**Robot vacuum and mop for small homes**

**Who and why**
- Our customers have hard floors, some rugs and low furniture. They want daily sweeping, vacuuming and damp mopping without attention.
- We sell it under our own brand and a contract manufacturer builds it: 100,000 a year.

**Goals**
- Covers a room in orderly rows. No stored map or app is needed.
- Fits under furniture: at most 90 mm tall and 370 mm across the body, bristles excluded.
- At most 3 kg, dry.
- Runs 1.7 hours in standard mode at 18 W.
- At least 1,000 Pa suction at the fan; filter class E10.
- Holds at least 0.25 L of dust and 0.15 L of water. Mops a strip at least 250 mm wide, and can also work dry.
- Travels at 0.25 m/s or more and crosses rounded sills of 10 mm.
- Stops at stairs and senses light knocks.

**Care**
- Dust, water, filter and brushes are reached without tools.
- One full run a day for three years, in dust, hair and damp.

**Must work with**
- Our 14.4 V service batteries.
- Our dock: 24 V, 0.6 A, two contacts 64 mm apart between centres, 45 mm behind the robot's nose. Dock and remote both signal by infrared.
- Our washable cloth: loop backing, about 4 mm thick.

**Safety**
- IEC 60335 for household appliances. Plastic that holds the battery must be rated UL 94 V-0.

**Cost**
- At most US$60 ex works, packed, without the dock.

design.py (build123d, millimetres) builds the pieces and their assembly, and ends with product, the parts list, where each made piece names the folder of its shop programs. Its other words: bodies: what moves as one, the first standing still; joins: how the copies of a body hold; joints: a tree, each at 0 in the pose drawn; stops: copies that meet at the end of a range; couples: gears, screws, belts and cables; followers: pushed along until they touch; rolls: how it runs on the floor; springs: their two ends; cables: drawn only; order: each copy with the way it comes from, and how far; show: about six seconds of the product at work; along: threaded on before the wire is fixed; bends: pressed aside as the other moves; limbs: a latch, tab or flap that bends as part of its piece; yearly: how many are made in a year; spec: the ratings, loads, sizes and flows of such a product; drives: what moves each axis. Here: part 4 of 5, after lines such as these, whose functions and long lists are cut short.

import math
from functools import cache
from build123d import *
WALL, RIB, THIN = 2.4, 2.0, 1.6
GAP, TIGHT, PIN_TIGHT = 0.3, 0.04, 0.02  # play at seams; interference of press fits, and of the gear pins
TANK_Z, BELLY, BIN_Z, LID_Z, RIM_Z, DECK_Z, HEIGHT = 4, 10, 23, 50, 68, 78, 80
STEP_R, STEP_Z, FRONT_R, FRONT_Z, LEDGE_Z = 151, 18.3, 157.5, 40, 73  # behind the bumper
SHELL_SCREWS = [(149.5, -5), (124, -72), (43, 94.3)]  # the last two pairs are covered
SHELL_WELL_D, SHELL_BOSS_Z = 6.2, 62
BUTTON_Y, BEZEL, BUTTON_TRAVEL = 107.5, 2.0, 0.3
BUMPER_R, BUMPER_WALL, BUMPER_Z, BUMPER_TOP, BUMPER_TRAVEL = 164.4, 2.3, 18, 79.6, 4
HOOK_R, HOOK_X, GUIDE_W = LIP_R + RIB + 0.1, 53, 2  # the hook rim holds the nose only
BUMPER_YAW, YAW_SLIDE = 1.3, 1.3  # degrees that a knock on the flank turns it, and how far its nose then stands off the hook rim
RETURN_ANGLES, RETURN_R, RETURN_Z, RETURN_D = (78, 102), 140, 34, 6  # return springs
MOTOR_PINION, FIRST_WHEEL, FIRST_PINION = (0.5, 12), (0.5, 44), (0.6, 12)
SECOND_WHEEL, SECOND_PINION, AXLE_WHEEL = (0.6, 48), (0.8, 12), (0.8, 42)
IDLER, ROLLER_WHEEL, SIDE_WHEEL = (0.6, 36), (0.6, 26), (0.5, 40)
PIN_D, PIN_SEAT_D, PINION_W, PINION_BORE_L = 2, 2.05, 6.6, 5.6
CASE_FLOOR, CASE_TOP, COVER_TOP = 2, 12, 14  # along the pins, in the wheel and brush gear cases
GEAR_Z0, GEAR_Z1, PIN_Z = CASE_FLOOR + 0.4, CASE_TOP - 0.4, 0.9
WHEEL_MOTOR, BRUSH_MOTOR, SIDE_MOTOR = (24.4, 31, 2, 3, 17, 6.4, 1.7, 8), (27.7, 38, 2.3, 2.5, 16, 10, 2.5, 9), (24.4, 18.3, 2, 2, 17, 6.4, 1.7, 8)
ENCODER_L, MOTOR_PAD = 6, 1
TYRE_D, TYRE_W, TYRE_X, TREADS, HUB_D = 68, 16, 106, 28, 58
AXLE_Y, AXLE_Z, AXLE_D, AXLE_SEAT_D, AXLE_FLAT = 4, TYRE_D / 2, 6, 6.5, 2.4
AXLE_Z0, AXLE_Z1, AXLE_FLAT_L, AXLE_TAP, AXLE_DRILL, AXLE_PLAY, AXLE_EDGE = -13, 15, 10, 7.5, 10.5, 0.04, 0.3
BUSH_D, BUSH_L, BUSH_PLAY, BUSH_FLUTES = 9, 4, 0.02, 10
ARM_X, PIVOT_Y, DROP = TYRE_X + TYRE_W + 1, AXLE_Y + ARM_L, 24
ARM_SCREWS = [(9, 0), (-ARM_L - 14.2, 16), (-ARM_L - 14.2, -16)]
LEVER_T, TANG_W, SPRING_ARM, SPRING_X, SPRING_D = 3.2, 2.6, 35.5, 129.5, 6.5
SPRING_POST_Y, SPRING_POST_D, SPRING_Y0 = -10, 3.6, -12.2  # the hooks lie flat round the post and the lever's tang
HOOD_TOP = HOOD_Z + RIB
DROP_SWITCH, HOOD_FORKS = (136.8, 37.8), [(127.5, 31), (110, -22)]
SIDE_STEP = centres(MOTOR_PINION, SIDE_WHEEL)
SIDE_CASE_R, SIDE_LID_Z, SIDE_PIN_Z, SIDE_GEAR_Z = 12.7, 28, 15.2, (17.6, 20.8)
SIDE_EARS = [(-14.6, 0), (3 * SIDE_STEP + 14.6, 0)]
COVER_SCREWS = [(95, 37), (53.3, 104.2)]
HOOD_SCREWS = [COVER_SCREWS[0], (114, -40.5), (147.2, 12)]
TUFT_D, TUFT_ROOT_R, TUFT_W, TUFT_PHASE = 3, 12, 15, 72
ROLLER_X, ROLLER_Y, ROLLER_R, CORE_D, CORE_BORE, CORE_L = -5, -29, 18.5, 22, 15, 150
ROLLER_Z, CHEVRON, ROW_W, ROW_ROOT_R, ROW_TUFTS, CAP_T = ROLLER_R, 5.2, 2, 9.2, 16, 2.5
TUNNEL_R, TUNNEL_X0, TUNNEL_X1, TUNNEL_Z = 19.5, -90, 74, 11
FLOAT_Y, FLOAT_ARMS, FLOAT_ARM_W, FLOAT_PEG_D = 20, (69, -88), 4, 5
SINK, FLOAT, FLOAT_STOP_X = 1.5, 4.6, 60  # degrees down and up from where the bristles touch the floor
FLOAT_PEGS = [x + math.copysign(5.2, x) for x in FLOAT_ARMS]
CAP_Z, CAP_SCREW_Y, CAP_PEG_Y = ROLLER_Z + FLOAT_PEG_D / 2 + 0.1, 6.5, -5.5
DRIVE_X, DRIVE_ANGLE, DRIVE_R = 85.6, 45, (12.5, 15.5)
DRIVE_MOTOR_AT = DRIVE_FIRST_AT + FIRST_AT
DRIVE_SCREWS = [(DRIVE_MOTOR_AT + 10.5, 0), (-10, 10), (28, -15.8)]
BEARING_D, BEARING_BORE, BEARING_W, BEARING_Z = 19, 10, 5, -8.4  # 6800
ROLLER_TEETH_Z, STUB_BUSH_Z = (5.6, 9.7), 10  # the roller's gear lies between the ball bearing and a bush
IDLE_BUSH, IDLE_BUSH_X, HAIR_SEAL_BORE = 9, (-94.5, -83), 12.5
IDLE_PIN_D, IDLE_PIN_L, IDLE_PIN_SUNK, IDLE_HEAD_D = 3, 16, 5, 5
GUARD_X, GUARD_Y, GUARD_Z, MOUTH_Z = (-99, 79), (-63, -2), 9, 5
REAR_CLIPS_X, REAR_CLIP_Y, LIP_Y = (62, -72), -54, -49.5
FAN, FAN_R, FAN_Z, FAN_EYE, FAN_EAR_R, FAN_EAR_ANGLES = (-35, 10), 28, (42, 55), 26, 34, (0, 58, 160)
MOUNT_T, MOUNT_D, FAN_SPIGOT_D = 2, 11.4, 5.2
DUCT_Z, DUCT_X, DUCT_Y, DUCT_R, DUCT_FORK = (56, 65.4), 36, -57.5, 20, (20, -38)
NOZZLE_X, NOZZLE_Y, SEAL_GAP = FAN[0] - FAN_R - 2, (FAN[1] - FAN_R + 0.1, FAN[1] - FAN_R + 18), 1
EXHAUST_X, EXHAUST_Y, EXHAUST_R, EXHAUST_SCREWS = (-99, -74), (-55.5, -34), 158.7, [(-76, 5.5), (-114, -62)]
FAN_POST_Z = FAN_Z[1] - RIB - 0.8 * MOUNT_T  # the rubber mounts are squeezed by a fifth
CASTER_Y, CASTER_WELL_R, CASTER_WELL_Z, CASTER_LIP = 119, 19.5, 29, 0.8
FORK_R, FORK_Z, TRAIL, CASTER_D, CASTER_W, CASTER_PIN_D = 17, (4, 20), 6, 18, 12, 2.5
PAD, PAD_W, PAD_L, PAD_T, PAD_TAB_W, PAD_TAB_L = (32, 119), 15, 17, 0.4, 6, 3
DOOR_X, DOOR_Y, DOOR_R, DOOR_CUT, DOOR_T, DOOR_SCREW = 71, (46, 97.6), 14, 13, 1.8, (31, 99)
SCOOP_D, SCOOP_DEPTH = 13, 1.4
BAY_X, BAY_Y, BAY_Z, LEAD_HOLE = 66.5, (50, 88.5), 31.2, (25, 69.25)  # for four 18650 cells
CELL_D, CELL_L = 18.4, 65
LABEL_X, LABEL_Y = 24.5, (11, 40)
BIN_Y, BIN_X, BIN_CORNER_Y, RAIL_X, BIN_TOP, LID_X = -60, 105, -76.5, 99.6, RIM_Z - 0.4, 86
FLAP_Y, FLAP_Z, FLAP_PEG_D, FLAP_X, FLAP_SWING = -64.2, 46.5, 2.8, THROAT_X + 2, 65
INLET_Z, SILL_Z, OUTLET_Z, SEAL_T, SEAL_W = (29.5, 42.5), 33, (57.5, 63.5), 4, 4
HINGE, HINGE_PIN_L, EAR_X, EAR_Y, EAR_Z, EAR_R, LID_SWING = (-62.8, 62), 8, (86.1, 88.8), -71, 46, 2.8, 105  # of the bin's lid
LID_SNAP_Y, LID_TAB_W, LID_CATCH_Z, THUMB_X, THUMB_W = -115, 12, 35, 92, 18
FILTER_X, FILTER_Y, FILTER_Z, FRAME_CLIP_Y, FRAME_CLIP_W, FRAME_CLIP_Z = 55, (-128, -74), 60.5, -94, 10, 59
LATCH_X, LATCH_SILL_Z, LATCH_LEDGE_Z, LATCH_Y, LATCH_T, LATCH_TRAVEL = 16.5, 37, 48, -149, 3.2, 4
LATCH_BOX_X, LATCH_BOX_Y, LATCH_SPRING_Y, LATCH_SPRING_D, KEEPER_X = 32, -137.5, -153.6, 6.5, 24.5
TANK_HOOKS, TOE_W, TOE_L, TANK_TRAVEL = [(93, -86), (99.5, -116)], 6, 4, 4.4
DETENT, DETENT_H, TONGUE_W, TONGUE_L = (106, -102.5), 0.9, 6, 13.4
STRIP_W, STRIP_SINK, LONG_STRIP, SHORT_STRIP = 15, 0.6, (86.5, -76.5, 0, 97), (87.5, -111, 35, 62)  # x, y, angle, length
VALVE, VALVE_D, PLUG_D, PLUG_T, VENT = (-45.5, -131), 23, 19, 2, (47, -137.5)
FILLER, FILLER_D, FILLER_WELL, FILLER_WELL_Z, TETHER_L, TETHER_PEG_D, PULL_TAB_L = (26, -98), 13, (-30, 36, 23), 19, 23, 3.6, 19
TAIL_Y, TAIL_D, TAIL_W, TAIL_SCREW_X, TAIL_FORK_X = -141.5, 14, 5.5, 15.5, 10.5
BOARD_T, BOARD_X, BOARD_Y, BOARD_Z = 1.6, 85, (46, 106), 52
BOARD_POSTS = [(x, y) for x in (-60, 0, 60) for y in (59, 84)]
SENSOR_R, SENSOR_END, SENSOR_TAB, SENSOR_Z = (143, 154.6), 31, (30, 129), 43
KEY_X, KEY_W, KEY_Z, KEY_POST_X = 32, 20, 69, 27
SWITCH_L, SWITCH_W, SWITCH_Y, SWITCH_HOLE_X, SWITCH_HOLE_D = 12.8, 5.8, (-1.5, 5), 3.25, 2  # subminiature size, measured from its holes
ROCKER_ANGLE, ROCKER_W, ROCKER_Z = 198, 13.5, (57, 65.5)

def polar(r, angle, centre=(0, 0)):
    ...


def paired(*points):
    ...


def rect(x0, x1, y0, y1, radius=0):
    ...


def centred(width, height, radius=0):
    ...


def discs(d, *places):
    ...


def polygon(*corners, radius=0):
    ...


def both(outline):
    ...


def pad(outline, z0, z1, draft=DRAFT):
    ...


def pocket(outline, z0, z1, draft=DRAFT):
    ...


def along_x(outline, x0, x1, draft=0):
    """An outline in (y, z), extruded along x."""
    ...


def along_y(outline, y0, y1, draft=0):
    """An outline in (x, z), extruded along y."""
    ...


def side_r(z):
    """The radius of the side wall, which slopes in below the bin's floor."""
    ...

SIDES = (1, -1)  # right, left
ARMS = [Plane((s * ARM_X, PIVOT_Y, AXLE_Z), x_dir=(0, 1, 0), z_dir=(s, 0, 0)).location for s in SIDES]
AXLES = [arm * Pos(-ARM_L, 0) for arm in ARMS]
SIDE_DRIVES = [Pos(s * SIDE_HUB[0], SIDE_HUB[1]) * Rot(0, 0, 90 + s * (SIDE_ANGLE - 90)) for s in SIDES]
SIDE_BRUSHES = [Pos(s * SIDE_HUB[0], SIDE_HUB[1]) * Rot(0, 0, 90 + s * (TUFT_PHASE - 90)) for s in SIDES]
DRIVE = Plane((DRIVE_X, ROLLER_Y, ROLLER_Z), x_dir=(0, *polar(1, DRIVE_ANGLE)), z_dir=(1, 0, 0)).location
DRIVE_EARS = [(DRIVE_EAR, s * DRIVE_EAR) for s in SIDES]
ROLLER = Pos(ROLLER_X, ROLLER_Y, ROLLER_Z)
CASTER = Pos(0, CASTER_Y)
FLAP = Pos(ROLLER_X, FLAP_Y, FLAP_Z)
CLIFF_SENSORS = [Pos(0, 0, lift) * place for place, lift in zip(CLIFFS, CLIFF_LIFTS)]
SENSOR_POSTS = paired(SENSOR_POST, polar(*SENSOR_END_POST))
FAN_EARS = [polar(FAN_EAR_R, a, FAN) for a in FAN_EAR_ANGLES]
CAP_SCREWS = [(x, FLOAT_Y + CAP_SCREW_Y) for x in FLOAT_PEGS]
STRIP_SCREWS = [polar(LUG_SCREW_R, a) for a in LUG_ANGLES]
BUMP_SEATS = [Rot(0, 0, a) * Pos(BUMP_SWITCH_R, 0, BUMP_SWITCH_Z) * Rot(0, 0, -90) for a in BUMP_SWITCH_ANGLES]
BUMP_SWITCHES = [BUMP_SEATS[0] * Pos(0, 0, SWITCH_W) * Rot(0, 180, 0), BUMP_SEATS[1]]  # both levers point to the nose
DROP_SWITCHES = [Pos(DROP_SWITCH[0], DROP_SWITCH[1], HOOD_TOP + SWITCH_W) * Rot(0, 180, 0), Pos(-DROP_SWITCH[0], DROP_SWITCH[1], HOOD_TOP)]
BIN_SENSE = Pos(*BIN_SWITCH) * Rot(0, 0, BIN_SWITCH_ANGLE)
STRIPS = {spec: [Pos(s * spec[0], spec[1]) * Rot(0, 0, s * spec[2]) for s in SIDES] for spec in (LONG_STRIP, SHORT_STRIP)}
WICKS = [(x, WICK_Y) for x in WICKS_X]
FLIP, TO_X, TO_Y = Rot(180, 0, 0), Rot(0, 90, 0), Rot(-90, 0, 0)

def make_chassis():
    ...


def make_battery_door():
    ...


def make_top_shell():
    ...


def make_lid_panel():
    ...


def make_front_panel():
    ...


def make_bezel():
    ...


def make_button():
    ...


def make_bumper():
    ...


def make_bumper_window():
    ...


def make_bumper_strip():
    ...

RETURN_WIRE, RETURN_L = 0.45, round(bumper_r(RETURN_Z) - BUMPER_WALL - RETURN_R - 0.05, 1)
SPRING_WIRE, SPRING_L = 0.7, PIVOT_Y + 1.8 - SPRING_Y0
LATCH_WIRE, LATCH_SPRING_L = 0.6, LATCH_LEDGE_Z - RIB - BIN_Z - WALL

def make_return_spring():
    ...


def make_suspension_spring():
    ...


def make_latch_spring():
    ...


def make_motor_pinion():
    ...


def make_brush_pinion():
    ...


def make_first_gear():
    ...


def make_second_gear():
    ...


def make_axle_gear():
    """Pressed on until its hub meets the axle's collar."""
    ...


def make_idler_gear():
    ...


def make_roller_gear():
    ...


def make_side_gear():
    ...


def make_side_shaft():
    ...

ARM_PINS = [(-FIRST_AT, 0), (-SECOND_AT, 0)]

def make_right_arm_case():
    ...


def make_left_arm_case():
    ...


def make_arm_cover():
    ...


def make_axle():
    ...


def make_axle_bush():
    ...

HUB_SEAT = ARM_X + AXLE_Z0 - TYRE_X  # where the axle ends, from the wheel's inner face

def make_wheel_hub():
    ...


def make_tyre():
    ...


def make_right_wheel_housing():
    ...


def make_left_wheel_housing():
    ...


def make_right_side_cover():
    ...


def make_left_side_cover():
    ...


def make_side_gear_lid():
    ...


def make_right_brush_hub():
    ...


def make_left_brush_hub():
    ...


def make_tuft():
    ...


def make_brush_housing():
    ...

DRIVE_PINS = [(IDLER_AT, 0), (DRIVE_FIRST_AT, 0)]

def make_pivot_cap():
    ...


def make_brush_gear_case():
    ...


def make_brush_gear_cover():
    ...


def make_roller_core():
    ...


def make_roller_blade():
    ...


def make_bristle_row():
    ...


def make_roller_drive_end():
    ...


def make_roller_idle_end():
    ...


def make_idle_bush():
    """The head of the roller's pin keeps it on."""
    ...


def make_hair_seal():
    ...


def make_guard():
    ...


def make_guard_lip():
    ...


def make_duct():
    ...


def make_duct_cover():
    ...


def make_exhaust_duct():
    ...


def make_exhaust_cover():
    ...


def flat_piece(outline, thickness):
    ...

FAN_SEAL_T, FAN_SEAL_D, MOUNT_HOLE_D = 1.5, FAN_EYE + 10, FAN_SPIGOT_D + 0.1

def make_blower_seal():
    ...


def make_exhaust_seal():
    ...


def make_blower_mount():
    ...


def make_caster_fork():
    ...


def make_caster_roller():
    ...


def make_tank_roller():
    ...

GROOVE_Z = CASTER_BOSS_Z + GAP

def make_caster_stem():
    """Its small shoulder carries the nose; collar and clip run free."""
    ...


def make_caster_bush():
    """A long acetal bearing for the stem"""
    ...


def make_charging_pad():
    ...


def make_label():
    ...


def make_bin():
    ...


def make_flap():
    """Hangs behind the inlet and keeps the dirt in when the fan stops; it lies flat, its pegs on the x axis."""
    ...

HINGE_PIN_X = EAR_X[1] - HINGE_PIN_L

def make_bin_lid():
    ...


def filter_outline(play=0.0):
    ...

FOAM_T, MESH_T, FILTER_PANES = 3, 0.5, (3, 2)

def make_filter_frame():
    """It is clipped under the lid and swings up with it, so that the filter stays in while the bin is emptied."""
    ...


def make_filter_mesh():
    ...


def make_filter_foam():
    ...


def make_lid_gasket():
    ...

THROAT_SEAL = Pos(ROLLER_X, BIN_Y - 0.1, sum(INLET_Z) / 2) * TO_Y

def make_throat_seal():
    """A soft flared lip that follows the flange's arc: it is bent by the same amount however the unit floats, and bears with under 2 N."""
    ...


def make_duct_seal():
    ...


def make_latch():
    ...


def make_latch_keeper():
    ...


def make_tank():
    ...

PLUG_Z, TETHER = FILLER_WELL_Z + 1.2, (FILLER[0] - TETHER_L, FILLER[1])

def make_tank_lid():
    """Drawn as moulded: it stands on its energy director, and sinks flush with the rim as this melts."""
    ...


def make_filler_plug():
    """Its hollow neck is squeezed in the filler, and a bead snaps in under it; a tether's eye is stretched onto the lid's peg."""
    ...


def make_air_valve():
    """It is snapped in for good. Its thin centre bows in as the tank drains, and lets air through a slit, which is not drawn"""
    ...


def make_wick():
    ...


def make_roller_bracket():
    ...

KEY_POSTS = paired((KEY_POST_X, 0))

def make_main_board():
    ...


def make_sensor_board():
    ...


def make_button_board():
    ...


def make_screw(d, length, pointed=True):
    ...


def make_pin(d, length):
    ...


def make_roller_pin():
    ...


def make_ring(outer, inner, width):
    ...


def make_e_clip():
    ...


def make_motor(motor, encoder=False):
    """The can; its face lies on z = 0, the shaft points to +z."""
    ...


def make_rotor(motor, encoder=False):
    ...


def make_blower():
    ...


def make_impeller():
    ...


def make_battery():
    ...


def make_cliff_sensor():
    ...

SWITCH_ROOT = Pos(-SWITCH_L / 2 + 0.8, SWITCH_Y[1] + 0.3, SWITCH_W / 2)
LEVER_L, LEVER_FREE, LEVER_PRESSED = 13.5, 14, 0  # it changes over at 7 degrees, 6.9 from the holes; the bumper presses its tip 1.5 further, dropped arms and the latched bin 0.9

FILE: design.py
def make_switch():
    with BuildPart() as switch:
        pad(rect(-SWITCH_L / 2, SWITCH_L / 2, *SWITCH_Y) - discs(SWITCH_HOLE_D, *paired((SWITCH_HOLE_X, 0))), 0, SWITCH_W, 0)
        pad(rect(-SWITCH_L / 2, -SWITCH_L / 2 + 0.8, 0, SWITCH_Y[1] + 0.5), 0.6, SWITCH_W - 0.6, 0)
        with GridLocations(5, 0, 3, 1):
            pad(rect(-0.45, 0.45, SWITCH_Y[0] - 3, SWITCH_Y[0]), 2.6, 3.2, 0)
    return switch.part


def make_switch_lever():
    with BuildPart() as lever:
        pad(rect(0, LEVER_L, -0.1, 0.1), -2, 2, 0)
    return lever.part


def make_rocker():
    height = ROCKER_Z[1] - ROCKER_Z[0]
    with BuildPart() as rocker:
        pad(centred(height, ROCKER_W), 0, -11, 0)
        pad(centred(height + 1.6, ROCKER_W + 1.6, 0.8), 0, 1, 0)
        add(along_x(polygon((-5, 1), (5, 1), (5, 2.2), (0, 1.3), (-5, 1.3)), -3, 3))
        wing = Pos(ROCKER_W / 2, 0) * polygon((-0.2, -2.6), (0.8, -2.6), (-0.2, -8))
        add(along_x(both(wing), -2, 2))  # spring wings behind the wall
        with GridLocations(0, 7, 1, 2):
            pad(centred(3.6, 0.6), -11, -16, 0)
    return rocker.part


def make_key_switch():
    with BuildPart() as switch:
        pad(centred(12, 12), 0, 3.5, 0)
        pocket(discs(6.9), 3.5, 3.5 - 2 - BUTTON_TRAVEL, 0)
    return switch.part


def make_key_stem():
    with BuildPart() as stem:
        pad(discs(6.8), 1.5, 4.3, 0)
        pad(centred(3.8, 3.8), 4.3, 7.3, 0)
    return stem.part


def make_pleated_filter():
    height, pleats = FILTER_Z - LID_Z - MESH_T - FOAM_T, 22
    with BuildPart() as cartridge:
        pad(filter_outline(0.1) - filter_outline(-1.5), 0, height, 0)
        xs = [(FILTER_X - 1) * (k / pleats - 1) for k in range(2 * pleats + 1)]
        zigzag = [(x, 0.3 if k % 2 else height - 1.2) for k, x in enumerate(xs)]
        add(along_y(polygon(*zigzag, *((x, z + 0.9) for x, z in zigzag[::-1])), FILTER_Y[0] + 1, FILTER_Y[1] - 1))
    return cartridge.part


def make_hook_strip(length):
    return flat_piece(centred(length, STRIP_W), STRIP_SINK + 0.2)


# ---- Assembly

def from_above(points, z):
    return [Pos(x, y, z) for x, y in points]


def from_below(points, z):
    return [Pos(x, y, z) * FLIP for x, y in points]


def motor_screws(motor, x):
    return [(x, side * motor[4] / 2) for side in SIDES]


def lever_on(switch, angle):
    return switch * SWITCH_ROOT * Rot(0, 0, angle)


SIDE_TOP = SIDE_LID_Z + WALL
SIDE_MOTORS = [drive * Pos(3 * SIDE_STEP, 0, SIDE_TOP) * FLIP for drive in SIDE_DRIVES]
DRIVE_MOTOR = DRIVE * Pos(DRIVE_MOTOR_AT, 0, -MOTOR_PAD)
BUSHES = [*(axle * Pos(0, 0, z) for axle in AXLES for z in (CASE_FLOOR + GAP - BUSH_L, CASE_TOP - GAP)), DRIVE * Pos(0, 0, STUB_BUSH_Z)]
WHEELS = [axle * Pos(0, 0, TYRE_X - ARM_X) for axle in AXLES]
ROLLER_ENDS = [ROLLER * Pos(side * CORE_L / 2, 0) * Rot(0, side * 90, 0) for side in SIDES]
DRIVE_PHASE = Rot(0, 0, DRIVE_ANGLE)
CASTER_AXLE, TAIL_AXLE = CASTER * Pos(0, -TRAIL, CASTER_D / 2) * TO_X, Pos(0, TAIL_Y, TAIL_D / 2) * TO_X
KEY = Pos(0, BUTTON_Y, KEY_Z)
ROCKER = Rot(0, 0, ROCKER_ANGLE) * Pos(side_r(ROCKER_Z[0]), 0, sum(ROCKER_Z) / 2) * TO_X
SUSPENSIONS = [Pos(side * SPRING_X, SPRING_Y0, AXLE_Z + SPRING_ARM) * TO_Y for side in SIDES]
RETURNS = [Rot(0, 0, a) * Pos(RETURN_R + 0.03, 0, RETURN_Z) * TO_X for a in RETURN_ANGLES]
SWITCH_SCREWS = [place * Pos(SWITCH_HOLE_X, 0, SWITCH_W) for place in BUMP_SEATS]
SWITCH_SCREWS += [*from_above(paired((DROP_SWITCH[0] + SWITCH_HOLE_X, DROP_SWITCH[1])), HOOD_TOP + SWITCH_W), BIN_SENSE * Pos(SWITCH_HOLE_X, 0, SWITCH_W)]
LATCH_SPRING = Pos(0, LATCH_SPRING_Y, BIN_Z + WALL)

if __name__ == "__main__":
    screw, small_screw = make_screw(2.6, 8), make_screw(2.2, 6.5)
    pinion_12, first_gear, second_gear, axle_gear, side_gear = make_motor_pinion(), make_first_gear(), make_second_gear(), make_axle_gear(), make_side_gear()
    side_shaft, side_lid, tuft, blade, bristles = make_side_shaft(), make_side_gear_lid(), make_tuft(), make_roller_blade(), make_bristle_row()
    arm_cover, axle, bush, hub, tyre = make_arm_cover(), make_axle(), make_axle_bush(), make_wheel_hub(), make_tyre()
    switch, lever = make_switch(), make_switch_lever()
    assembly = Compound(children=[
        Pos() * make_chassis(),  # Chassis-1
        Pos() * make_top_shell(),  # Top shell-1
        *[place * screw for place in from_below(paired(*SHELL_SCREWS), SHELL_BOSS_Z - WALL)],  # Shell screw
        Pos() * make_lid_panel(),  # Lid panel-1
        Pos() * make_front_panel(),  # Front panel-1
        Pos() * make_bezel(),  # Bezel-1
        Pos() * make_button(),  # Button-1
        KEY * make_key_switch(),  # Key switch-1
        KEY * make_key_stem(),  # Key stem-1
        KEY * Pos(0, 0, -BOARD_T) * make_button_board(),  # Button board-1
        *[KEY * place * small_screw for place in from_below(KEY_POSTS, -BOARD_T)],  # Button board screw
        Pos() * make_bumper(),  # Bumper-1
        Pos() * make_bumper_window(),  # Bumper window-1
        Pos() * make_bumper_strip(),  # Bumper strip-1
        *[place * small_screw for place in from_below(STRIP_SCREWS, BUMPER_Z - RIB)],  # Strip screw
        *[place * make_return_spring() for place in RETURNS],  # Return spring
        *[place * switch for place in (*BUMP_SWITCHES, *DROP_SWITCHES, BIN_SENSE)],  # Microswitch
        *[lever_on(place, LEVER_PRESSED if place is BIN_SENSE else LEVER_FREE) * lever for place in (*BUMP_SWITCHES, *DROP_SWITCHES, BIN_SENSE)],  # Switch lever
        *[place * make_screw(1.7, 10) for place in SWITCH_SCREWS],  # Switch screw
        ARMS[0] * make_right_arm_case(),  # Right arm case-1
        ARMS[1] * make_left_arm_case(),  # Left arm case-1
        *[arm * arm_cover for arm in ARMS],  # Arm cover
        *[arm * place * small_screw for arm in ARMS for place in from_above(ARM_SCREWS, COVER_TOP)],  # Arm screw
        *[arm * make_motor(WHEEL_MOTOR, True) for arm in ARMS],  # Wheel motor
        *[arm * make_rotor(WHEEL_MOTOR, True) for arm in ARMS],  # Wheel rotor
        *[arm * place * make_screw(3, 5, False) for arm in ARMS for place in from_above(motor_screws(WHEEL_MOTOR, 0), CASE_FLOOR)],  # Wheel motor screw
        *[place * Pos(0, 0, CASE_FLOOR + 0.4) * pinion_12 for place in (*ARMS, *SIDE_MOTORS)],  # Motor pinion
        *[place * Pos(x, y, PIN_Z) * make_pin(PIN_D, 12) for place, pins in ((ARMS[0], ARM_PINS), (ARMS[1], ARM_PINS), (DRIVE, DRIVE_PINS)) for x, y in pins],  # Gear pin
        *[place * first_gear for place in (*(arm * Pos(*ARM_PINS[0]) for arm in ARMS), DRIVE * Pos(*DRIVE_PINS[1]))],  # First gear
        *[arm * Pos(*ARM_PINS[1]) * second_gear for arm in ARMS],  # Second gear
        *[place * axle_gear for place in AXLES],  # Axle gear
        *[place * axle for place in AXLES],  # Axle
        *[place * bush for place in BUSHES],  # Axle bush
        *[place * hub for place in WHEELS],  # Wheel hub
        *[place * tyre for place in WHEELS],  # Tyre
        *[place * Pos(0, 0, HUB_SEAT - 1.8) * FLIP * make_screw(3, 8, False) for place in WHEELS],  # Wheel screw
        Pos() * make_right_wheel_housing(),  # Right wheel housing-1
        Pos() * make_left_wheel_housing(),  # Left wheel housing-1
        *[place * screw for place in from_above(paired(*HOOD_SCREWS), AXLE_Z + RIB)],  # Housing screw
        *[place * make_suspension_spring() for place in SUSPENSIONS],  # Suspension spring
        Pos() * make_right_side_cover(),  # Right side cover-1
        Pos() * make_left_side_cover(),  # Left side cover-1
        *[place * screw for place in from_below(paired(*COVER_SCREWS), BELLY + 1.2)],  # Cover screw
        *[drive * side_lid for drive in SIDE_DRIVES],  # Side gear lid
        *[drive * place * small_screw for drive in SIDE_DRIVES for place in from_above(SIDE_EARS, SIDE_LID_Z + RIB)],  # Side lid screw
        *[place * make_motor(SIDE_MOTOR) for place in SIDE_MOTORS],  # Side motor
        *[place * make_rotor(SIDE_MOTOR) for place in SIDE_MOTORS],  # Side rotor
        *[motor * place * make_screw(2, 5, False) for motor in SIDE_MOTORS for place in from_above(motor_screws(SIDE_MOTOR, 0), WALL)],  # Side motor screw
        *[drive * Pos(k * SIDE_STEP, 0, SIDE_PIN_Z) * make_pin(PIN_D, 14) for drive in SIDE_DRIVES for k in range(3)],  # Side pin
        *[drive * Pos(k * SIDE_STEP, 0, z) * side_gear for drive in SIDE_DRIVES for k, z in enumerate(SIDE_GEAR_Z, 1)],  # Side gear
        *[drive * side_shaft for drive in SIDE_DRIVES],  # Side shaft
        SIDE_BRUSHES[0] * make_right_brush_hub(),  # Right brush hub-1
        SIDE_BRUSHES[1] * make_left_brush_hub(),  # Left brush hub-1
        *[brush * Rot(0, 0, a) * tuft for brush in SIDE_BRUSHES for a in (0, 120, 240)],  # Tuft
        Pos() * make_brush_housing(),  # Brush housing-1
        *[Pos(x, FLOAT_Y, CAP_Z) * make_pivot_cap() for x in FLOAT_PEGS],  # Pivot cap
        *[place * small_screw for place in from_above(CAP_SCREWS, CAP_Z + RIB)],  # Cap screw
        DRIVE * make_brush_gear_case(),  # Brush gear case-1
        *[DRIVE * place * screw for place in from_above(DRIVE_EARS, TUNNEL_X1 + RIB + 2.5 - DRIVE_X)],  # Gear case screw
        DRIVE * make_brush_gear_cover(),  # Brush gear cover-1
        *[DRIVE * place * small_screw for place in from_above(DRIVE_SCREWS, COVER_TOP)],  # Gear cover screw
        DRIVE_MOTOR * make_motor(BRUSH_MOTOR),  # Brush motor-1
        DRIVE_MOTOR * make_rotor(BRUSH_MOTOR),  # Brush rotor-1
        *[DRIVE_MOTOR * place * make_screw(2.5, 6, False) for place in from_above(motor_screws(BRUSH_MOTOR, 0), CASE_FLOOR + MOTOR_PAD)],  # Brush motor screw
        DRIVE_MOTOR * Pos(0, 0, GEAR_Z0 + MOTOR_PAD) * make_brush_pinion(),  # Brush pinion-1
        DRIVE * Pos(*DRIVE_PINS[0]) * make_idler_gear(),  # Idler gear-1
        DRIVE * make_roller_gear(),  # Roller gear-1
        DRIVE * Pos(0, 0, BEARING_Z) * make_ring(BEARING_D, 13.1, BEARING_W),  # Bearing outer ring-1
        DRIVE * Pos(0, 0, BEARING_Z) * make_ring(12.9, BEARING_BORE, BEARING_W),  # Bearing inner ring-1
        ROLLER * make_roller_core(),  # Roller core-1
        *[ROLLER * Rot(a, 0, 0) * blade for a in (90, 270)],  # Roller blade
        *[ROLLER * Rot(a, 0, 0) * bristles for a in (0, 180)],  # Bristle row
        ROLLER_ENDS[0] * DRIVE_PHASE * make_roller_drive_end(),  # Roller drive end-1
        ROLLER_ENDS[1] * make_roller_idle_end(),  # Roller idle end-1
        *[end * Pos(0, 0, CAP_T) * make_hair_seal() for end in ROLLER_ENDS],  # Hair seal
        ROLLER_ENDS[1] * Pos(0, 0, -IDLE_PIN_SUNK) * make_roller_pin(),  # Roller pin-1
        Pos(IDLE_BUSH_X[1], ROLLER_Y, ROLLER_Z) * Rot(0, -90, 0) * make_idle_bush(),  # Idle bush-1
        Pos() * make_guard(),  # Guard-1
        Pos(ROLLER_X, LIP_Y, GUARD_Z) * make_guard_lip(),  # Guard lip-1
        Pos(*FAN) * make_blower(),  # Blower-1
        Pos(*FAN) * make_impeller(),  # Impeller-1
        *[place * make_blower_mount() for place in from_above(FAN_EARS, FAN_POST_Z - 0.1 * MOUNT_T)],  # Blower mount
        Pos(*FAN, DUCT_Z[0] - FAN_SEAL_T) * make_blower_seal(),  # Blower seal-1
        Pos() * make_duct(),  # Duct-1
        Pos() * make_duct_cover(),  # Duct cover-1
        *[place * screw for place in from_above(FAN_EARS, DUCT_Z[0] + THIN)],  # Blower screw
        Pos() * make_exhaust_duct(),  # Exhaust duct-1
        Pos() * make_exhaust_cover(),  # Exhaust cover-1
        Plane.YZ.offset(NOZZLE_X - SEAL_GAP).location * Pos(sum(NOZZLE_Y) / 2, sum(FAN_Z) / 2) * make_exhaust_seal(),  # Exhaust seal-1
        *[place * screw for place in from_above(EXHAUST_SCREWS, FAN_Z[0] + THIN)],  # Exhaust screw
        CASTER * make_caster_fork(),  # Caster fork-1
        CASTER * make_caster_stem(),  # Caster stem-1
        CASTER * make_caster_bush(),  # Caster bush-1
        CASTER * Pos(0, 0, GROOVE_Z) * make_e_clip(),  # Stem clip-1
        CASTER_AXLE * make_caster_roller(),  # Caster roller-1
        CASTER_AXLE * Pos(0, 0, -12) * make_pin(CASTER_PIN_D, 24),  # Caster pin-1

        *[place * make_charging_pad() for place in from_above(paired(PAD), BELLY)],  # Charging pad
        *[place * make_cliff_sensor() for place in CLIFF_SENSORS],  # Cliff sensor
        *[Pos(0, sum(BAY_Y) / 2, BAY_Z - CELL_D / 2 - 0.2) * make_battery()],  # Battery
        Pos() * make_battery_door(),  # Battery door-1
        *[place * screw for place in from_below(paired(DOOR_SCREW), BELLY + SCOOP_DEPTH)],  # Door screw
        Pos(0, sum(LABEL_Y) / 2, BELLY + 0.1) * make_label(),  # Label-1
        ROCKER * make_rocker(),  # Main switch-1
        Pos(0, 0, BOARD_Z) * make_main_board(),  # Main board-1
        Pos(0, 0, SENSOR_Z) * make_sensor_board(),  # Sensor board-1
        *[place * screw for place in from_above(BOARD_POSTS, BOARD_Z + BOARD_T) + from_above(SENSOR_POSTS, SENSOR_Z + BOARD_T)],  # Board screw
        Pos() * make_bin(),  # Bin-1
        Pos() * make_bin_lid(),  # Bin lid-1
        *[Pos(side * HINGE_PIN_X, *HINGE) * Rot(0, side * 90, 0) * make_pin(PIN_D, HINGE_PIN_L) for side in SIDES],  # Hinge pin
        FLAP * Rot(90, 0, 0) * make_flap(),  # Flap-1
        Pos() * make_filter_frame(),  # Filter frame-1
        Pos(0, 0, LID_Z) * make_lid_gasket(),  # Lid gasket-1
        Pos(0, 0, LID_Z) * make_filter_mesh(),  # Filter mesh-1
        Pos(0, 0, LID_Z + MESH_T) * make_filter_foam(),  # Filter foam-1
        Pos(0, 0, LID_Z + MESH_T + FOAM_T) * make_pleated_filter(),  # Pleated filter-1
        THROAT_SEAL * make_throat_seal(),  # Throat seal-1
        Pos(0, BIN_Y - 0.3, sum(OUTLET_Z) / 2) * TO_Y * make_duct_seal(),  # Duct seal-1
        Pos() * make_latch(),  # Latch-1
        LATCH_SPRING * make_latch_spring(),  # Latch spring-1
        Pos() * make_latch_keeper(),  # Latch keeper-1
        *[place * small_screw for place in from_above(paired((KEEPER_X, LATCH_Y + LATCH_T / 2)), LID_Z + THIN)],  # Keeper screw
        Pos() * make_tank(),  # Tank-1
        Pos() * make_tank_lid(),  # Tank lid-1
        Pos(*FILLER, PLUG_Z) * make_filler_plug(),  # Filler plug-1
        Pos(*VALVE, TANK_Z) * make_air_valve(),  # Air valve-1
        *[place * make_wick() for place in from_above(WICKS, TANK_Z - 0.4)],  # Wick
        *[place * Pos(0, 0, TANK_Z - 0.2) * make_hook_strip(LONG_STRIP[3]) for place in STRIPS[LONG_STRIP]],  # Long hook strip
        *[place * Pos(0, 0, TANK_Z - 0.2) * make_hook_strip(SHORT_STRIP[3]) for place in STRIPS[SHORT_STRIP]],  # Short hook strip
        Pos(0, TAIL_Y) * make_roller_bracket(),  # Roller bracket-1
        *[place * small_screw for place in from_below(paired((TAIL_SCREW_X, TAIL_Y)), BIN_Z - RIB)],  # Bracket screw
        TAIL_AXLE * make_tank_roller(),  # Tank roller-1
        TAIL_AXLE * Pos(0, 0, -10) * make_pin(PIN_D, 20),  # Tank roller pin-1
    ])


# ---- The product

def made(name, material, finish, **more):
    return {name: {"folder": name.lower().replace(" ", "_"), "material": material, "finish": finish, **more}}


def each(names, material, finish, **more):
    return {key: value for name in names for key, value in made(name, material, finish, **more).items()}


def bought(names, what, **more):
    return {name: {"bought": what, **more} for name in names}


def copies(name, *numbers):
    return [f"{name}-{n}" for n in numbers]


def one(*names):
    return [f"{name}-1" for name in names]


def at(place, *point):
    return [round(v, 3) for v in (place * Pos(*(point or (0, 0, 0)))).position]


def box(side, xs, ys, zs):
    return [list(corner) for corner in zip(sorted(side * x for x in xs), ys, zs)]


def face_threads(motor):
    pitch = {2: 0.4, 2.5: 0.45, 3: 0.5}[motor[3]]
    return [{"male": False, "d": motor[3], "pitch": pitch, "from": [x, y, 0], "to": [x, y, -4.5]} for x, y in motor_screws(motor, 0)]


def hinge(name, on, place, axis, **more):
    return {"name": name, "type": "hinge", "on": on, "moves": name, "at": at(place), "axis": axis, **more}


def slide(name, on, place, axis, travel, **more):
    return {"name": name, "type": "slide", "on": on, "moves": name, "at": at(place), "axis": axis, "range": [0, travel], **more}


def mesh(follows, drive, wheel, pinion_gear, between):
    return {"follows": follows, "drive": drive, "ratio": -wheel[1] / pinion_gear[1], "between": between}


def put(what, way=None, travel=30, **more):
    return {"put": [what] if isinstance(what, str) else what, **({"from": way, "travel": travel} if way else {}), **more}


def group(name, first, *steps):
    return {"group": name, "steps": [put(first), *steps]}


X, Y, Z = [1, 0, 0], [0, 1, 0], [0, 0, 1]
LEFT, REAR, UNDER = [-1, 0, 0], [0, -1, 0], [0, 0, -1]
BLACK, GLOSS, WHITE = "#1b1c1e plastic", "#101114 gloss plastic", "#f0eee6 plastic"
WHEEL_UNIT = "370 brushed DC motor 12 V 5 W 4100 rpm with Hall encoder and knurled shaft"
SIDE_UNIT = "310 brushed DC motor 12 V 1.2 W 5600 rpm with knurled shaft, lead and keyed plug"
BRUSH_UNIT = "385 brushed DC motor 14.4 V 8 W 8700 rpm with knurled shaft, lead and keyed plug"
BLOWER_UNIT = "brushless DC fan motor 14.4 V 15 W 17000 rpm with impeller and volute, 1200 Pa, ball bearings and speed signal"
SWITCH_UNIT = "subminiature hinge-lever microswitch 30 V 0.1 A, operating position +-0.8, with lead and keyed plug"
KEY_UNIT = "tactile key switch 12 x 12 x 7.3, 12 V 50 mA"

# Knurls on motor shafts and pins, and the locking patch on every machine screw, are not drawn
# The mop cloth goes on the hook strips, where it touches the wicks and the floor; it is left off with the dock and the remote
pieces = {
    **each(["Chassis", "Battery door"], "ABS V0", BLACK), **each(["Top shell", "Bumper"], "PC-ABS", BLACK),
    **each(["Bumper strip", "Wheel hub", "Side gear lid", "Brush housing", "Pivot cap", "Guard", "Filter frame", "Latch keeper", "Roller bracket",
            "Roller drive end", "Roller idle end", "Flap"], "ABS", BLACK),
    **each(["Lid panel", "Front panel"], "acrylic", GLOSS), **each(["Bin", "Bin lid", "Tank", "Tank lid"], "PC", GLOSS), **each(["Bezel", "Latch"], "ABS", GLOSS),
    **each(["Duct", "Duct cover", "Exhaust duct", "Exhaust cover"], "ABS", "#9a9892 plastic"),
    **made("Button", "PC", "#1c8fe6 plastic"), **made("Bumper window", "PC", "#160c10 gloss plastic"),
    **each(["Right arm case", "Left arm case", "Arm cover", "Right wheel housing", "Left wheel housing", "Right side cover", "Left side cover",
            "Brush gear case"], "PA6-GF30", BLACK),
    **each(["Motor pinion", "Brush pinion", "Second gear", "Idler gear", "Side shaft"], "acetal (POM)", WHITE),
    **each(["First gear", "Axle gear", "Roller gear", "Side gear", "Idle bush"], "PA6", "#e6dfc8 plastic"),
    **each(["Caster fork", "Caster bush", "Caster roller", "Tank roller", "Brush gear cover"], "acetal (POM)", BLACK),
    **each(["Right brush hub", "Left brush hub"], "TPU", BLACK),
    **made("Roller core", "ABS", "#f5c518 plastic"), **made("Roller blade", "rubber NBR", "#cfd0cc rubber"), **made("Guard lip", "TPE", "#222326 rubber"),
    **made("Tyre", "TPE", "#a9b0b5 rubber"), **each(["Filler plug", "Air valve"], "silicone", "#1d2022 rubber"),
    **made("Axle", "free-cutting steel 11SMnPb30", "zinc steel", threads=[{"male": False, "d": 3, "pitch": 0.5, "from": [0, 0, AXLE_Z0], "to": [0, 0, AXLE_Z0 + AXLE_TAP]}]),
    **made("Axle bush", "sintered bronze", "bronze"), **made("Caster stem", "cold-heading steel C10C", "zinc steel"),
    **made("Charging pad", "brass C260", "nickel", set=True),
    **each(["Return spring", "Suspension spring", "Latch spring"], "stainless steel 304", "stainless steel"),
    **made("Throat seal", "rubber EPDM", "black rubber"),
    **each(["Lid gasket", "Duct seal", "Blower seal", "Exhaust seal", "Filter foam"], "foam", "#2b2b2b foam"), **made("Blower mount", "rubber", "black rubber"),
    **made("Hair seal", "felt", "grey felt"), **made("Wick", "felt", "#dfe4e2 felt"), **made("Filter mesh", "fabric", "white fabric"), **made("Label", "PET", "#e4eef0 plastic"),
    **each(["Main board", "Sensor board", "Button board"], "FR4", "green"),
    **bought(["Shell screw", "Housing screw", "Cover screw", "Gear case screw", "Door screw", "Board screw", "Blower screw", "Exhaust screw"], "TAPPING 2.6x8"),
    **bought(["Button board screw", "Strip screw", "Arm screw", "Side lid screw", "Cap screw", "Gear cover screw", "Keeper screw", "Bracket screw"], "TAPPING 2.2x6.5"),
    **bought(["Switch screw"], "TAPPING 1.7x10"), **bought(["Wheel screw"], "ISO7045 M3x8"), **bought(["Wheel motor screw"], "ISO7045 M3x5"),
    **bought(["Side motor screw"], "ISO7045 M2x5"), **bought(["Brush motor screw"], "ISO7045 M2.5x6"),
    **bought(["Gear pin"], "ISO2338 2x12"), **bought(["Side pin"], "ISO2338 2x14"), **bought(["Stem clip"], "DIN6799 3.2"),
    **{name: {"bought": f"{pin}, knurled at one end", "material": "stainless steel 304", "finish": "stainless steel", "grams": grams}
       for name, pin, grams in (("Roller pin", "headed pin 3 x 16", 1.1), ("Caster pin", "pin 2.5 x 24", 0.9), ("Tank roller pin", "pin 2 x 20", 0.5), ("Hinge pin", "pin 2 x 8", 0.2))},
    **bought(["Bearing outer ring", "Bearing inner ring"], "BEARING 6800"),
    **bought(["Wheel motor"], WHEEL_UNIT, material="steel", finish="zinc steel", grams=42, threads=face_threads(WHEEL_MOTOR)),
    **bought(["Wheel rotor"], WHEEL_UNIT, material="steel", finish="steel", grams=16),
    **bought(["Side motor"], SIDE_UNIT, material="steel", finish="zinc steel", grams=22, threads=face_threads(SIDE_MOTOR)),
    **bought(["Side rotor"], SIDE_UNIT, material="steel", finish="steel", grams=8),
    **bought(["Brush motor"], BRUSH_UNIT, material="steel", finish="zinc steel", grams=58, threads=face_threads(BRUSH_MOTOR)),
    **bought(["Brush rotor"], BRUSH_UNIT, material="steel", finish="steel", grams=24),
    **bought(["Blower"], BLOWER_UNIT, material="PBT-GF30", finish=BLACK, grams=105), **bought(["Impeller"], BLOWER_UNIT, material="PBT-GF30", finish=WHITE, grams=25),
    **bought(["Battery"], "Li-ion pack 4S1P 18650 14.4 V 3.5 Ah with 6 A protection board, thermistor and socket", material="PVC", finish="#2f6fc4 plastic", grams=225),
    **bought(["Cliff sensor"], "infrared cliff sensor module 3.3 V", material="PC", finish="#2a1a1e gloss plastic", grams=2),
    **bought(["Microswitch"], SWITCH_UNIT, material="PBT-GF30", finish=BLACK, grams=0.6),
    **bought(["Switch lever"], SWITCH_UNIT, material="stainless spring steel 301", finish="stainless steel", grams=0.1, flexible=True),
    **bought(["Key switch"], KEY_UNIT, material="PBT-GF30", finish=BLACK, grams=0.8), **bought(["Key stem"], KEY_UNIT, material="acetal (POM)", finish=WHITE, grams=0.2),
    **bought(["Main switch"], "snap-in rocker switch KCD11, 30 V 6 A, with lead and keyed plug", material="PA6", finish=BLACK, grams=2),
    **bought(["Tuft"], "bundle of nylon bristles 0.2 x 52", material="PA6", finish="#c4c6c4 plastic", grams=0.5, flexible=True),
    **bought(["Bristle row"], "tufted nylon bristle strip 150 x 9", material="PA6", finish="#0c0c0c plastic", grams=2.5),
    **bought(["Pleated filter"], "pleated filter cartridge E10 with foam rim, 110 x 54 x 7", material="paper", finish="white paper", grams=9),
    **bought(["Long hook strip"], "self-adhesive hook tape 15 x 97", material="fabric", finish="#26272a fabric", grams=0.7),
    **bought(["Short hook strip"], "self-adhesive hook tape 15 x 62", material="fabric", finish="#26272a fabric", grams=0.5),
}

bodies = {
    "frame": one("Chassis"),
    "button": one("Button", "Key stem"),
    "bumper": one("Bumper", "Bumper window", "Bumper strip") + copies("Strip screw", 1, 2, 3, 4),
    "brush unit": one("Brush housing", "Brush gear case", "Brush gear cover", "Brush motor", "Bearing outer ring", "Idle bush", "Guard", "Guard lip")
    + copies("Gear case screw", 1, 2) + copies("Gear cover screw", 1, 2, 3) + copies("Brush motor screw", 1, 2) + copies("Gear pin", 5, 6) + ["Axle bush-5"],
    "roller": one("Roller core", "Roller drive end", "Roller idle end", "Roller pin", "Roller gear", "Bearing inner ring")
    + copies("Roller blade", 1, 2) + copies("Bristle row", 1, 2) + copies("Hair seal", 1, 2),
    "idler": one("Idler gear"), "brush first gear": ["First gear-3"], "brush rotor": one("Brush rotor", "Brush pinion"),
    "fan": one("Impeller"),
    "caster": one("Caster fork", "Caster stem", "Stem clip", "Caster pin"), "caster roller": one("Caster roller"),
    "bin": one("Bin", "Throat seal", "Latch spring", "Latch keeper", "Roller bracket", "Tank roller pin") + copies("Keeper screw", 1, 2) + copies("Bracket screw", 1, 2),
    "lid": one("Bin lid", "Filter frame", "Lid gasket", "Filter mesh", "Filter foam", "Pleated filter", "Duct seal") + copies("Hinge pin", 1, 2),
    "tank": one("Tank", "Tank lid", "Filler plug", "Air valve") + copies("Wick", 1, 2, 3, 4) + copies("Long hook strip", 1, 2) + copies("Short hook strip", 1, 2),
    "latch": one("Latch"), "flap": one("Flap"), "tank roller": one("Tank roller"),
}
BIN_TRAVEL, SNAP_BEND = 110, 4  # mm until the bin is out; degrees by which the lid's tabs and the tank's tongues spring aside
limbs = [limb for side, name in zip(SIDES, ("right", "left")) for limb in (
    {"name": f"{name} tab", "of": "Bin lid-1", "box": box(side, (LID_X - 0.15, LID_X + 2), (LID_SNAP_Y - LID_TAB_W, LID_SNAP_Y + LID_TAB_W), (BIN_Z, LID_Z)),
     "at": [side * (LID_X + 0.7), LID_SNAP_Y, LID_Z], "axis": [0, -side, 0], "range": [0, SNAP_BEND]},
    {"name": f"{name} tongue", "of": "Bin-1", "box": box(side, (DETENT[0] - TONGUE_W / 2 - 0.5, DETENT[0] + TONGUE_W / 2 + 0.5), (DETENT[1], DETENT[1] + TONGUE_L + 1), (BIN_Z - 1, BIN_Z + WALL)),
     "at": [side * DETENT[0], DETENT[1] + TONGUE_L + 1, BIN_Z + THIN / 2], "axis": LEFT, "range": [0, SNAP_BEND]})]
bin_out = {"latch": LATCH_TRAVEL, "bin": BIN_TRAVEL}
joints = [
    slide("button", "frame", KEY * Pos(0, 0, 3), UNDER, BUTTON_TRAVEL, holds_by=one("Key stem", "Key switch")),
    # A knock ahead slides the bumper back onto both switches; one on the flank turns it about its guide rib onto that side's switch alone
    {"name": "bumper", "type": "turn-slide", "on": "frame", "moves": "bumper", "at": [0, HOOK_R + RIB / 2, LEDGE_Z], "axis": REAR, "about": Z,
     "range": {"slide": [0, BUMPER_TRAVEL], "turn": [-BUMPER_YAW, BUMPER_YAW]}, "after": {"bumper.slide": YAW_SLIDE}},
    hinge("brush unit", "frame", Pos(0, FLOAT_Y, ROLLER_Z), LEFT, range=[-SINK, FLOAT], holds_by="load", lifted=True),  # the floor carries it by its bristles
    hinge("roller", "brush unit", DRIVE, LEFT), hinge("idler", "brush unit", DRIVE * Pos(*DRIVE_PINS[0]), LEFT),
    hinge("brush first gear", "brush unit", DRIVE * Pos(*DRIVE_PINS[1]), LEFT), hinge("brush rotor", "brush unit", DRIVE_MOTOR, LEFT),
    hinge("fan", "frame", Pos(*FAN, FAN_Z[0]), UNDER),
    hinge("caster", "frame", CASTER * Pos(0, 0, CASTER_WELL_Z), Z), hinge("caster roller", "caster", CASTER_AXLE, LEFT),
    slide("bin", "frame", Pos(0, BIN_Y, BIN_Z), REAR, BIN_TRAVEL, comes_out=True, after={"latch": LATCH_TRAVEL}),
    hinge("lid", "bin", Pos(0, *HINGE), LEFT, range=[0, LID_SWING], holds_by=one("Bin lid", "Bin"), after={**bin_out, "right tab": SNAP_BEND, "left tab": SNAP_BEND}),
    slide("tank", "bin", Pos(0, DETENT[1], BIN_Z), Y, TANK_TRAVEL, holds_by=one("Tank lid", "Bin"), comes_out=True,
          after={**bin_out, "right tongue": SNAP_BEND, "left tongue": SNAP_BEND}),  # at the end of its slots it drops off, for filling or for dry work
    slide("latch", "bin", Pos(0, LATCH_Y, LATCH_LEDGE_Z), UNDER, LATCH_TRAVEL), hinge("tank roller", "bin", TAIL_AXLE, LEFT),
    hinge("flap", "bin", FLAP, LEFT, range=[0, FLAP_SWING], holds_by="load"),
]
stops = [
    {"joint": "button", "at": BUTTON_TRAVEL, "between": one("Key stem", "Key switch")},
    {"joint": "bumper.slide", "at": 0, "between": one("Bumper", "Top shell")}, {"joint": "bumper.slide", "at": BUMPER_TRAVEL, "between": one("Bumper", "Top shell")},
    {"joint": "brush unit", "at": -SINK, "between": one("Brush housing", "Chassis")}, {"joint": "brush unit", "at": FLOAT, "between": one("Brush housing", "Top shell")},
    {"joint": "bin", "at": 0, "between": one("Bin", "Chassis")}, {"joint": "flap", "at": 0, "between": one("Flap", "Bin")},
    {"joint": "lid", "at": 0, "between": one("Filter frame", "Bin")}, {"joint": "lid", "at": LID_SWING, "between": one("Bin lid", "Bin")},
    {"joint": "tank", "at": 0, "between": one("Tank lid", "Bin")},
    {"joint": "latch", "at": 0, "between": one("Latch", "Latch keeper")}, {"joint": "latch", "at": LATCH_TRAVEL, "between": one("Latch", "Bin")},
]
couples = [
    mesh("idler", "roller", ROLLER_WHEEL, IDLER, one("Idler gear", "Roller gear")),
    mesh("brush first gear", "idler", IDLER, FIRST_PINION, ["First gear-3", "Idler gear-1"]),
    mesh("brush rotor", "brush first gear", FIRST_WHEEL, MOTOR_PINION, ["Brush pinion-1", "First gear-3"]),
]
drives = [
    {"joint": "roller", "by": one("Brush motor", "Brush rotor"), "rated": 0.045, "peak": 0.15, "speed": 6600},
    {"joint": "fan", "by": one("Blower", "Impeller"), "rated": 0.007, "peak": 0.012, "speed": 102000},
]
joins = [
    *[[a, b, "glue"] for a, b in (one("Lid panel", "Top shell"), one("Front panel", "Top shell"), one("Bezel", "Top shell"), one("Label", "Chassis"), one("Throat seal", "Bin"),
                                  one("Duct seal", "Bin lid"), one("Lid gasket", "Filter frame"), one("Blower seal", "Duct"), one("Exhaust seal", "Exhaust duct"),
                                  one("Hair seal", "Roller drive end"), ["Hair seal-2", "Roller idle end-1"])],
    *[[row, "Roller core-1", "glue"] for row in copies("Roller blade", 1, 2) + copies("Bristle row", 1, 2) + one("Roller drive end", "Roller idle end")],
    *[[strip, "Tank-1", "glue"] for strip in copies("Long hook strip", 1, 2) + copies("Short hook strip", 1, 2)],
    # Ultrasonic welds, drawn as they are once the energy directors have melted
    *[[a, b, "weld"] for a, b in (one("Bumper window", "Bumper"), one("Duct cover", "Duct"), one("Exhaust cover", "Exhaust duct"))],
    [*one("Tank lid", "Tank"), "weld"],  # drawn with its energy director, by which the lid sinks
    *[[a, b, "snap"] for a, b in (one("Guard", "Brush housing"), one("Filter frame", "Bin lid"), one("Filler plug", "Tank lid"), one("Air valve", "Tank"),
                                  one("Flap", "Bin"), one("Bin lid", "Bin"), one("Tank lid", "Bin"))],
    *[[sensor, "Chassis-1", "snap"] for sensor in copies("Cliff sensor", 1, 2, 3)],
    [*one("Key switch", "Button board"), "solder"],
    *[[pad_copy, "Chassis-1", "stake"] for pad_copy in copies("Charging pad", 1, 2)],
]
pressed = {
    "Key stem-1": one("Button"), "Brush gear case-1": copies("Gear pin", 5, 6) + one("Bearing outer ring"), "Brush rotor-1": one("Brush pinion"),
    "Roller gear-1": one("Bearing inner ring"), "Brush gear cover-1": ["Axle bush-5"], "Roller idle end-1": one("Roller pin"), "Guard-1": one("Guard lip"),
    "Chassis-1": one("Caster bush"), "Caster fork-1": one("Caster stem", "Caster pin"), "Roller bracket-1": one("Tank roller pin"), "Tank-1": copies("Wick", 1, 2, 3, 4),
    "Bin lid-1": copies("Hinge pin", 1, 2),
}
springs = [
    *[{"copy": f"Return spring-{n}", "from": ["frame", at(place)], "to": ["bumper", at(place, 0, 0, RETURN_L)]} for n, place in enumerate(RETURNS, 1)],
    {"copy": "Latch spring-1", "from": ["bin", at(LATCH_SPRING)], "to": ["latch", at(LATCH_SPRING, 0, 0, LATCH_SPRING_L)]},
]
bends = [["Switch lever-5", "Bin-1"], ["Throat seal-1", "Brush housing-1"]]
followers = []
order = [
    put("Chassis-1"), put(copies("Charging pad", 1, 2), UNDER, 10), put("Label-1", UNDER, 5), put(copies("Cliff sensor", 1, 2, 3), Z, 70),
    *[put([f"Microswitch-{n}", f"Switch lever-{n}"], Z, 60) for n in (1, 2, 5)], put(copies("Switch screw", 1, 2, 5), Z, 60),
    group("caster", "Caster fork-1", put("Caster stem-1", Z, 10), put("Caster roller-1", UNDER, 20), put("Caster pin-1", X, 32)),
    put("Caster bush-1", UNDER, 45), put("@caster", UNDER, 50), put("Stem clip-1", LEFT, 8),
]

for n, (side, name) in enumerate(zip(SIDES, ("right", "left")), 1):
    k, out, inward, Name = n - 1, [side, 0, 0], [-side, 0, 0], name.capitalize()
    arm, wheel, brush = f"{name} arm", f"{name} wheel", f"{name} brush"
    case, housing, cover, brush_hub = one(f"{Name} arm case", f"{Name} wheel housing", f"{Name} side cover", f"{Name} brush hub")
    pair, trio = (2 * n - 1, 2 * n), (3 * n - 2, 3 * n - 1, 3 * n)
    motor, rotor, wheel_pinion, first, second, last = (f"{piece}-{n}" for piece in ("Wheel motor", "Wheel rotor", "Motor pinion", "First gear", "Second gear", "Axle gear"))
    side_motor, side_rotor, shaft, side_pinion = f"Side motor-{n}", f"Side rotor-{n}", f"Side shaft-{n}", f"Motor pinion-{n + 2}"
    (inner_bush, outer_bush), (slow, fast), (stub, *side_pins) = copies("Axle bush", *pair), copies("Side gear", *pair), copies("Side pin", *trio)
    bodies |= {
        arm: [case, f"Arm cover-{n}", motor, inner_bush, outer_bush, *copies("Arm screw", *trio), *copies("Wheel motor screw", *pair), *copies("Gear pin", *pair)],
        wheel: [last, f"Axle-{n}", f"Wheel hub-{n}", f"Tyre-{n}", f"Wheel screw-{n}"],
        f"{name} second gear": [second], f"{name} first gear": [first], f"{name} wheel rotor": [rotor, wheel_pinion],
        brush: [shaft, stub, brush_hub, *copies("Tuft", *trio)], f"{name} slow gear": [slow], f"{name} fast gear": [fast], f"{name} side rotor": [side_rotor, side_pinion],
        f"{name} feeler": [f"Switch lever-{n}"],
    }
    spin = [0, 0, side]
    joints += [
        hinge(arm, "frame", ARMS[k], X, range=[0, DROP], lifted=True), hinge(wheel, arm, AXLES[k], LEFT),
        hinge(f"{name} second gear", arm, ARMS[k] * Pos(*ARM_PINS[1]), LEFT), hinge(f"{name} first gear", arm, ARMS[k] * Pos(*ARM_PINS[0]), LEFT),
        hinge(f"{name} wheel rotor", arm, ARMS[k], LEFT),
        *[hinge(body, "frame", SIDE_DRIVES[k] * Pos(j * SIDE_STEP, 0, SIDE_GEAR_Z[0]), spin) for j, body in enumerate((brush, f"{name} slow gear", f"{name} fast gear", f"{name} side rotor"))],
        hinge(f"{name} feeler", "frame", BUMP_SWITCHES[k] * SWITCH_ROOT, spin, range=[0, LEVER_FREE], holds_by=[f"Switch lever-{n}", f"Microswitch-{n}"]),
    ]
    followers += [{"joint": f"{name} feeler", "between": [f"Switch lever-{n}", "Bumper-1"], "toward": -1}]
    stops += [{"joint": arm, "at": angle, "between": [case, housing]} for angle in (0, DROP)]
    couples += [
        mesh(f"{name} second gear", wheel, AXLE_WHEEL, SECOND_PINION, [second, last]), mesh(f"{name} first gear", f"{name} second gear", SECOND_WHEEL, FIRST_PINION, [first, second]),
        mesh(f"{name} wheel rotor", f"{name} first gear", FIRST_WHEEL, MOTOR_PINION, [wheel_pinion, first]),
        mesh(f"{name} slow gear", brush, SIDE_WHEEL, MOTOR_PINION, [slow, shaft]), mesh(f"{name} fast gear", f"{name} slow gear", SIDE_WHEEL, MOTOR_PINION, [fast, slow]),
        mesh(f"{name} side rotor", f"{name} fast gear", SIDE_WHEEL, MOTOR_PINION, [side_pinion, fast]),
    ]
    drives += [{"joint": wheel, "by": [motor, rotor], "rated": 0.12, "peak": 0.3, "speed": 480},
               {"joint": brush, "by": [side_motor, side_rotor], "rated": 0.025, "peak": 0.06, "speed": 900}]
    pressed |= {case: [inner_bush, *copies("Gear pin", *pair)], f"Arm cover-{n}": [outer_bush], rotor: [wheel_pinion], f"Axle-{n}": [last], f"Wheel hub-{n}": [f"Tyre-{n}"],
                cover: side_pins, shaft: [stub], side_rotor: [side_pinion]}
    joins += [[brush_hub, shaft, "snap"], *([brush_hub, tuft_copy, "overmould"] for tuft_copy in copies("Tuft", *trio))]
    springs += [{"copy": f"Suspension spring-{n}", "from": ["frame", at(SUSPENSIONS[k])], "to": [arm, at(SUSPENSIONS[k], 0, 0, SPRING_L)]}]
    bends += [[f"Switch lever-{n + 2}", case]]
    order += [
        group(f"{name} axle", f"Axle-{n}", put(last, inward, 26)),
        group(f"{name} arm cover", f"Arm cover-{n}", put(outer_bush, inward, 8)),
        group(wheel, f"Wheel hub-{n}", put(f"Tyre-{n}", out, 20)),
        group(arm, case, put([inner_bush, *copies("Gear pin", *pair)], out, 16), put([motor, rotor], inward, 35), put(copies("Wheel motor screw", *pair), out, 18),
              put(wheel_pinion, out, 12), put(first, out, 14), put(f"@{name} axle", out, 28), put(second, out, 14), put(f"@{name} arm cover", out, 8),
              put(copies("Arm screw", *trio), out, 10), put(f"@{wheel}", inward, 40), put(f"Wheel screw-{n}", inward, 12)),
        group(f"{name} side shaft", shaft, put(stub, Z, 10)),
        group(f"{name} side lid", f"Side gear lid-{n}", put([side_motor, side_rotor], Z, 12), put(copies("Side motor screw", *pair), UNDER, 14), put(side_pinion, UNDER, 10)),
        group(f"{name} side drive", cover, put(side_pins, Z, 16), put(f"@{name} side shaft", Z, 26), put(slow, Z, 14), put(fast, Z, 12), put(f"@{name} side lid", Z, 12),
              put(copies("Side lid screw", *pair), Z, 28)),
        put(f"@{name} side drive", UNDER, 45), put(copies("Cover screw", n, n + 2), UNDER, 12),
        put(f"@{arm}", Z, 75), put(housing, Z, 45), put(copies("Housing screw", n, n + 2, n + 4), Z, 45),
        put([f"Microswitch-{n + 2}", f"Switch lever-{n + 2}"], Z, 20), put(f"Switch screw-{n + 2}", Z, 20), put(f"Suspension spring-{n}", Z, 14),
        group(brush, brush_hub, *[put(tuft_copy, [*polar(1, 90 + side * (TUFT_PHASE - 90) + 120 * j), 0], 12) for j, tuft_copy in enumerate(copies("Tuft", *trio))]),
        put(f"@{brush}", UNDER, 12),
    ]

joins += [[part, host, "press"] for host, parts in pressed.items() for part in parts]
order += [
    group("idle bush", "Roller pin-1", put("Idle bush-1", X, 20)),
    group("roller", "Roller core-1", put("Roller blade-1", REAR, 10), put("Roller blade-2", Y, 10), put("Bristle row-1", Z, 10), put("Bristle row-2", UNDER, 10),
          put("Roller drive end-1", X, 12), put("Roller idle end-1", LEFT, 12), put("Hair seal-1", X, 10), put("Hair seal-2", LEFT, 10), put("@idle bush", LEFT, 10)),
    group("brush gear cover", "Brush gear cover-1", put("Axle bush-5", LEFT, 8)),
    group("brush drive", "Brush gear case-1", put(one("Bearing outer ring", "Bearing inner ring"), X, 25), put(copies("Gear pin", 5, 6), X, 14),
          put(one("Brush motor", "Brush rotor"), LEFT, 25), put(copies("Brush motor screw", 1, 2), X, 18), put("Brush pinion-1", X, 12), put("First gear-3", X, 14),
          put("Idler gear-1", X, 14), put("Roller gear-1", X, 28), put("@brush gear cover", X, 8), put(copies("Gear cover screw", 1, 2, 3), X, 10)),
    group("brush unit", "Brush housing-1", put("@brush drive", X, 45), put(copies("Gear case screw", 1, 2), X, 32), put("@roller", path=[[-6.2, 0, 0], [0, 0, -40]])),
    put("@brush unit", path=[[0, 0, 7.5], [0, -3.5, 0], [0, 0, 75]]), put("Pivot cap-1", path=[[0, 0, 3], [0, 10, 0], [0, 0, 50]]),
    put("Pivot cap-2", Z, 55), put(copies("Cap screw", 1, 2), Z, 60),
    group("guard", "Guard-1", put("Guard lip-1", UNDER, 8)), put("@guard", UNDER, 25),
    put(copies("Blower mount", 1, 2, 3), Z, 25), put(one("Blower", "Impeller"), Z, 50),
    group("duct", "Duct-1", put("Duct cover-1", Z, 5), put("Blower seal-1", UNDER, 5)), put("@duct", Z, 25), put(copies("Blower screw", 1, 2, 3), Z, 30),
    group("exhaust", "Exhaust duct-1", put("Exhaust cover-1", Z, 5), put("Exhaust seal-1", X, 5)), put("@exhaust", Z, 35), put(copies("Exhaust screw", 1, 2), Z, 35),
    *[put(f"Return spring-{n}", [*polar(1, a), 0], 25) for n, a in enumerate(RETURN_ANGLES, 1)],
    put(one("Main board", "Sensor board"), Z, 35), put(copies("Board screw", *range(1, 11)), Z, 40), put("Main switch-1", Z, 15),
    group("key", "Button board-1", put(one("Key switch", "Key stem"), Z, 5), put("Button-1", Z, 10)),
    group("top", "Top shell-1", put("Lid panel-1", Z, 6), put("Front panel-1", Z, 6), put("Bezel-1", Z, 5), put("@key", UNDER, 40), put(copies("Button board screw", 1, 2), UNDER, 40)),
    put("@top", Z, 45), put(copies("Shell screw", *range(1, 7)), UNDER, 70),
    group("bumper", "Bumper-1", put("Bumper window-1", Y, 10)), put("@bumper", path=[[0, 0, 3.6], [0, 70, 0]]),  # from the front, onto its springs
    put("Bumper strip-1", UNDER, 15), put(copies("Strip screw", 1, 2, 3, 4), UNDER, 15),
    put("Battery-1", UNDER, 40), put("Battery door-1", turn={"at": [0, DOOR_Y[0], BELLY], "axis": X, "angle": -15}, path=[[0, 3.2, -0.6], [0, 0, -16]]),
    put(copies("Door screw", 1, 2), UNDER, 20),
    group("tank", "Tank-1", put("Tank lid-1", Z, 12), put("Filler plug-1", Z, 15),
          put(["Air valve-1", *copies("Wick", 1, 2, 3, 4), *copies("Long hook strip", 1, 2), *copies("Short hook strip", 1, 2)], UNDER, 10)),
    group("tank roller", "Roller bracket-1", put("Tank roller-1", UNDER, 12), put("Tank roller pin-1", X, 24)),
    group("filter", "Filter frame-1", *[put(layer, Z, 25) for layer in one("Lid gasket", "Filter mesh", "Filter foam", "Pleated filter")]),
    group("lid", "Bin lid-1", put("@filter", UNDER, 35), put("Duct seal-1", Y, 5)),
    group("bin", "Bin-1", put("@tank roller", UNDER, 25), put(copies("Bracket screw", 1, 2), UNDER, 30),
          put("Latch spring-1", Z, 45), put("Latch-1", Z, 35), put("Latch keeper-1", Z, 25), put(copies("Keeper screw", 1, 2), Z, 30), put("Flap-1", Z, 40),
          put("@lid", turn={"at": [0, *HINGE], "axis": LEFT, "angle": 60}, path=[[0, -30, 15]]), put("Hinge pin-1", X, 20), put("Hinge pin-2", LEFT, 20), put("Throat seal-1", Y, 10),
          put("@tank", path=[[0, TANK_TRAVEL, 0], [0, 0, -30]])),
]
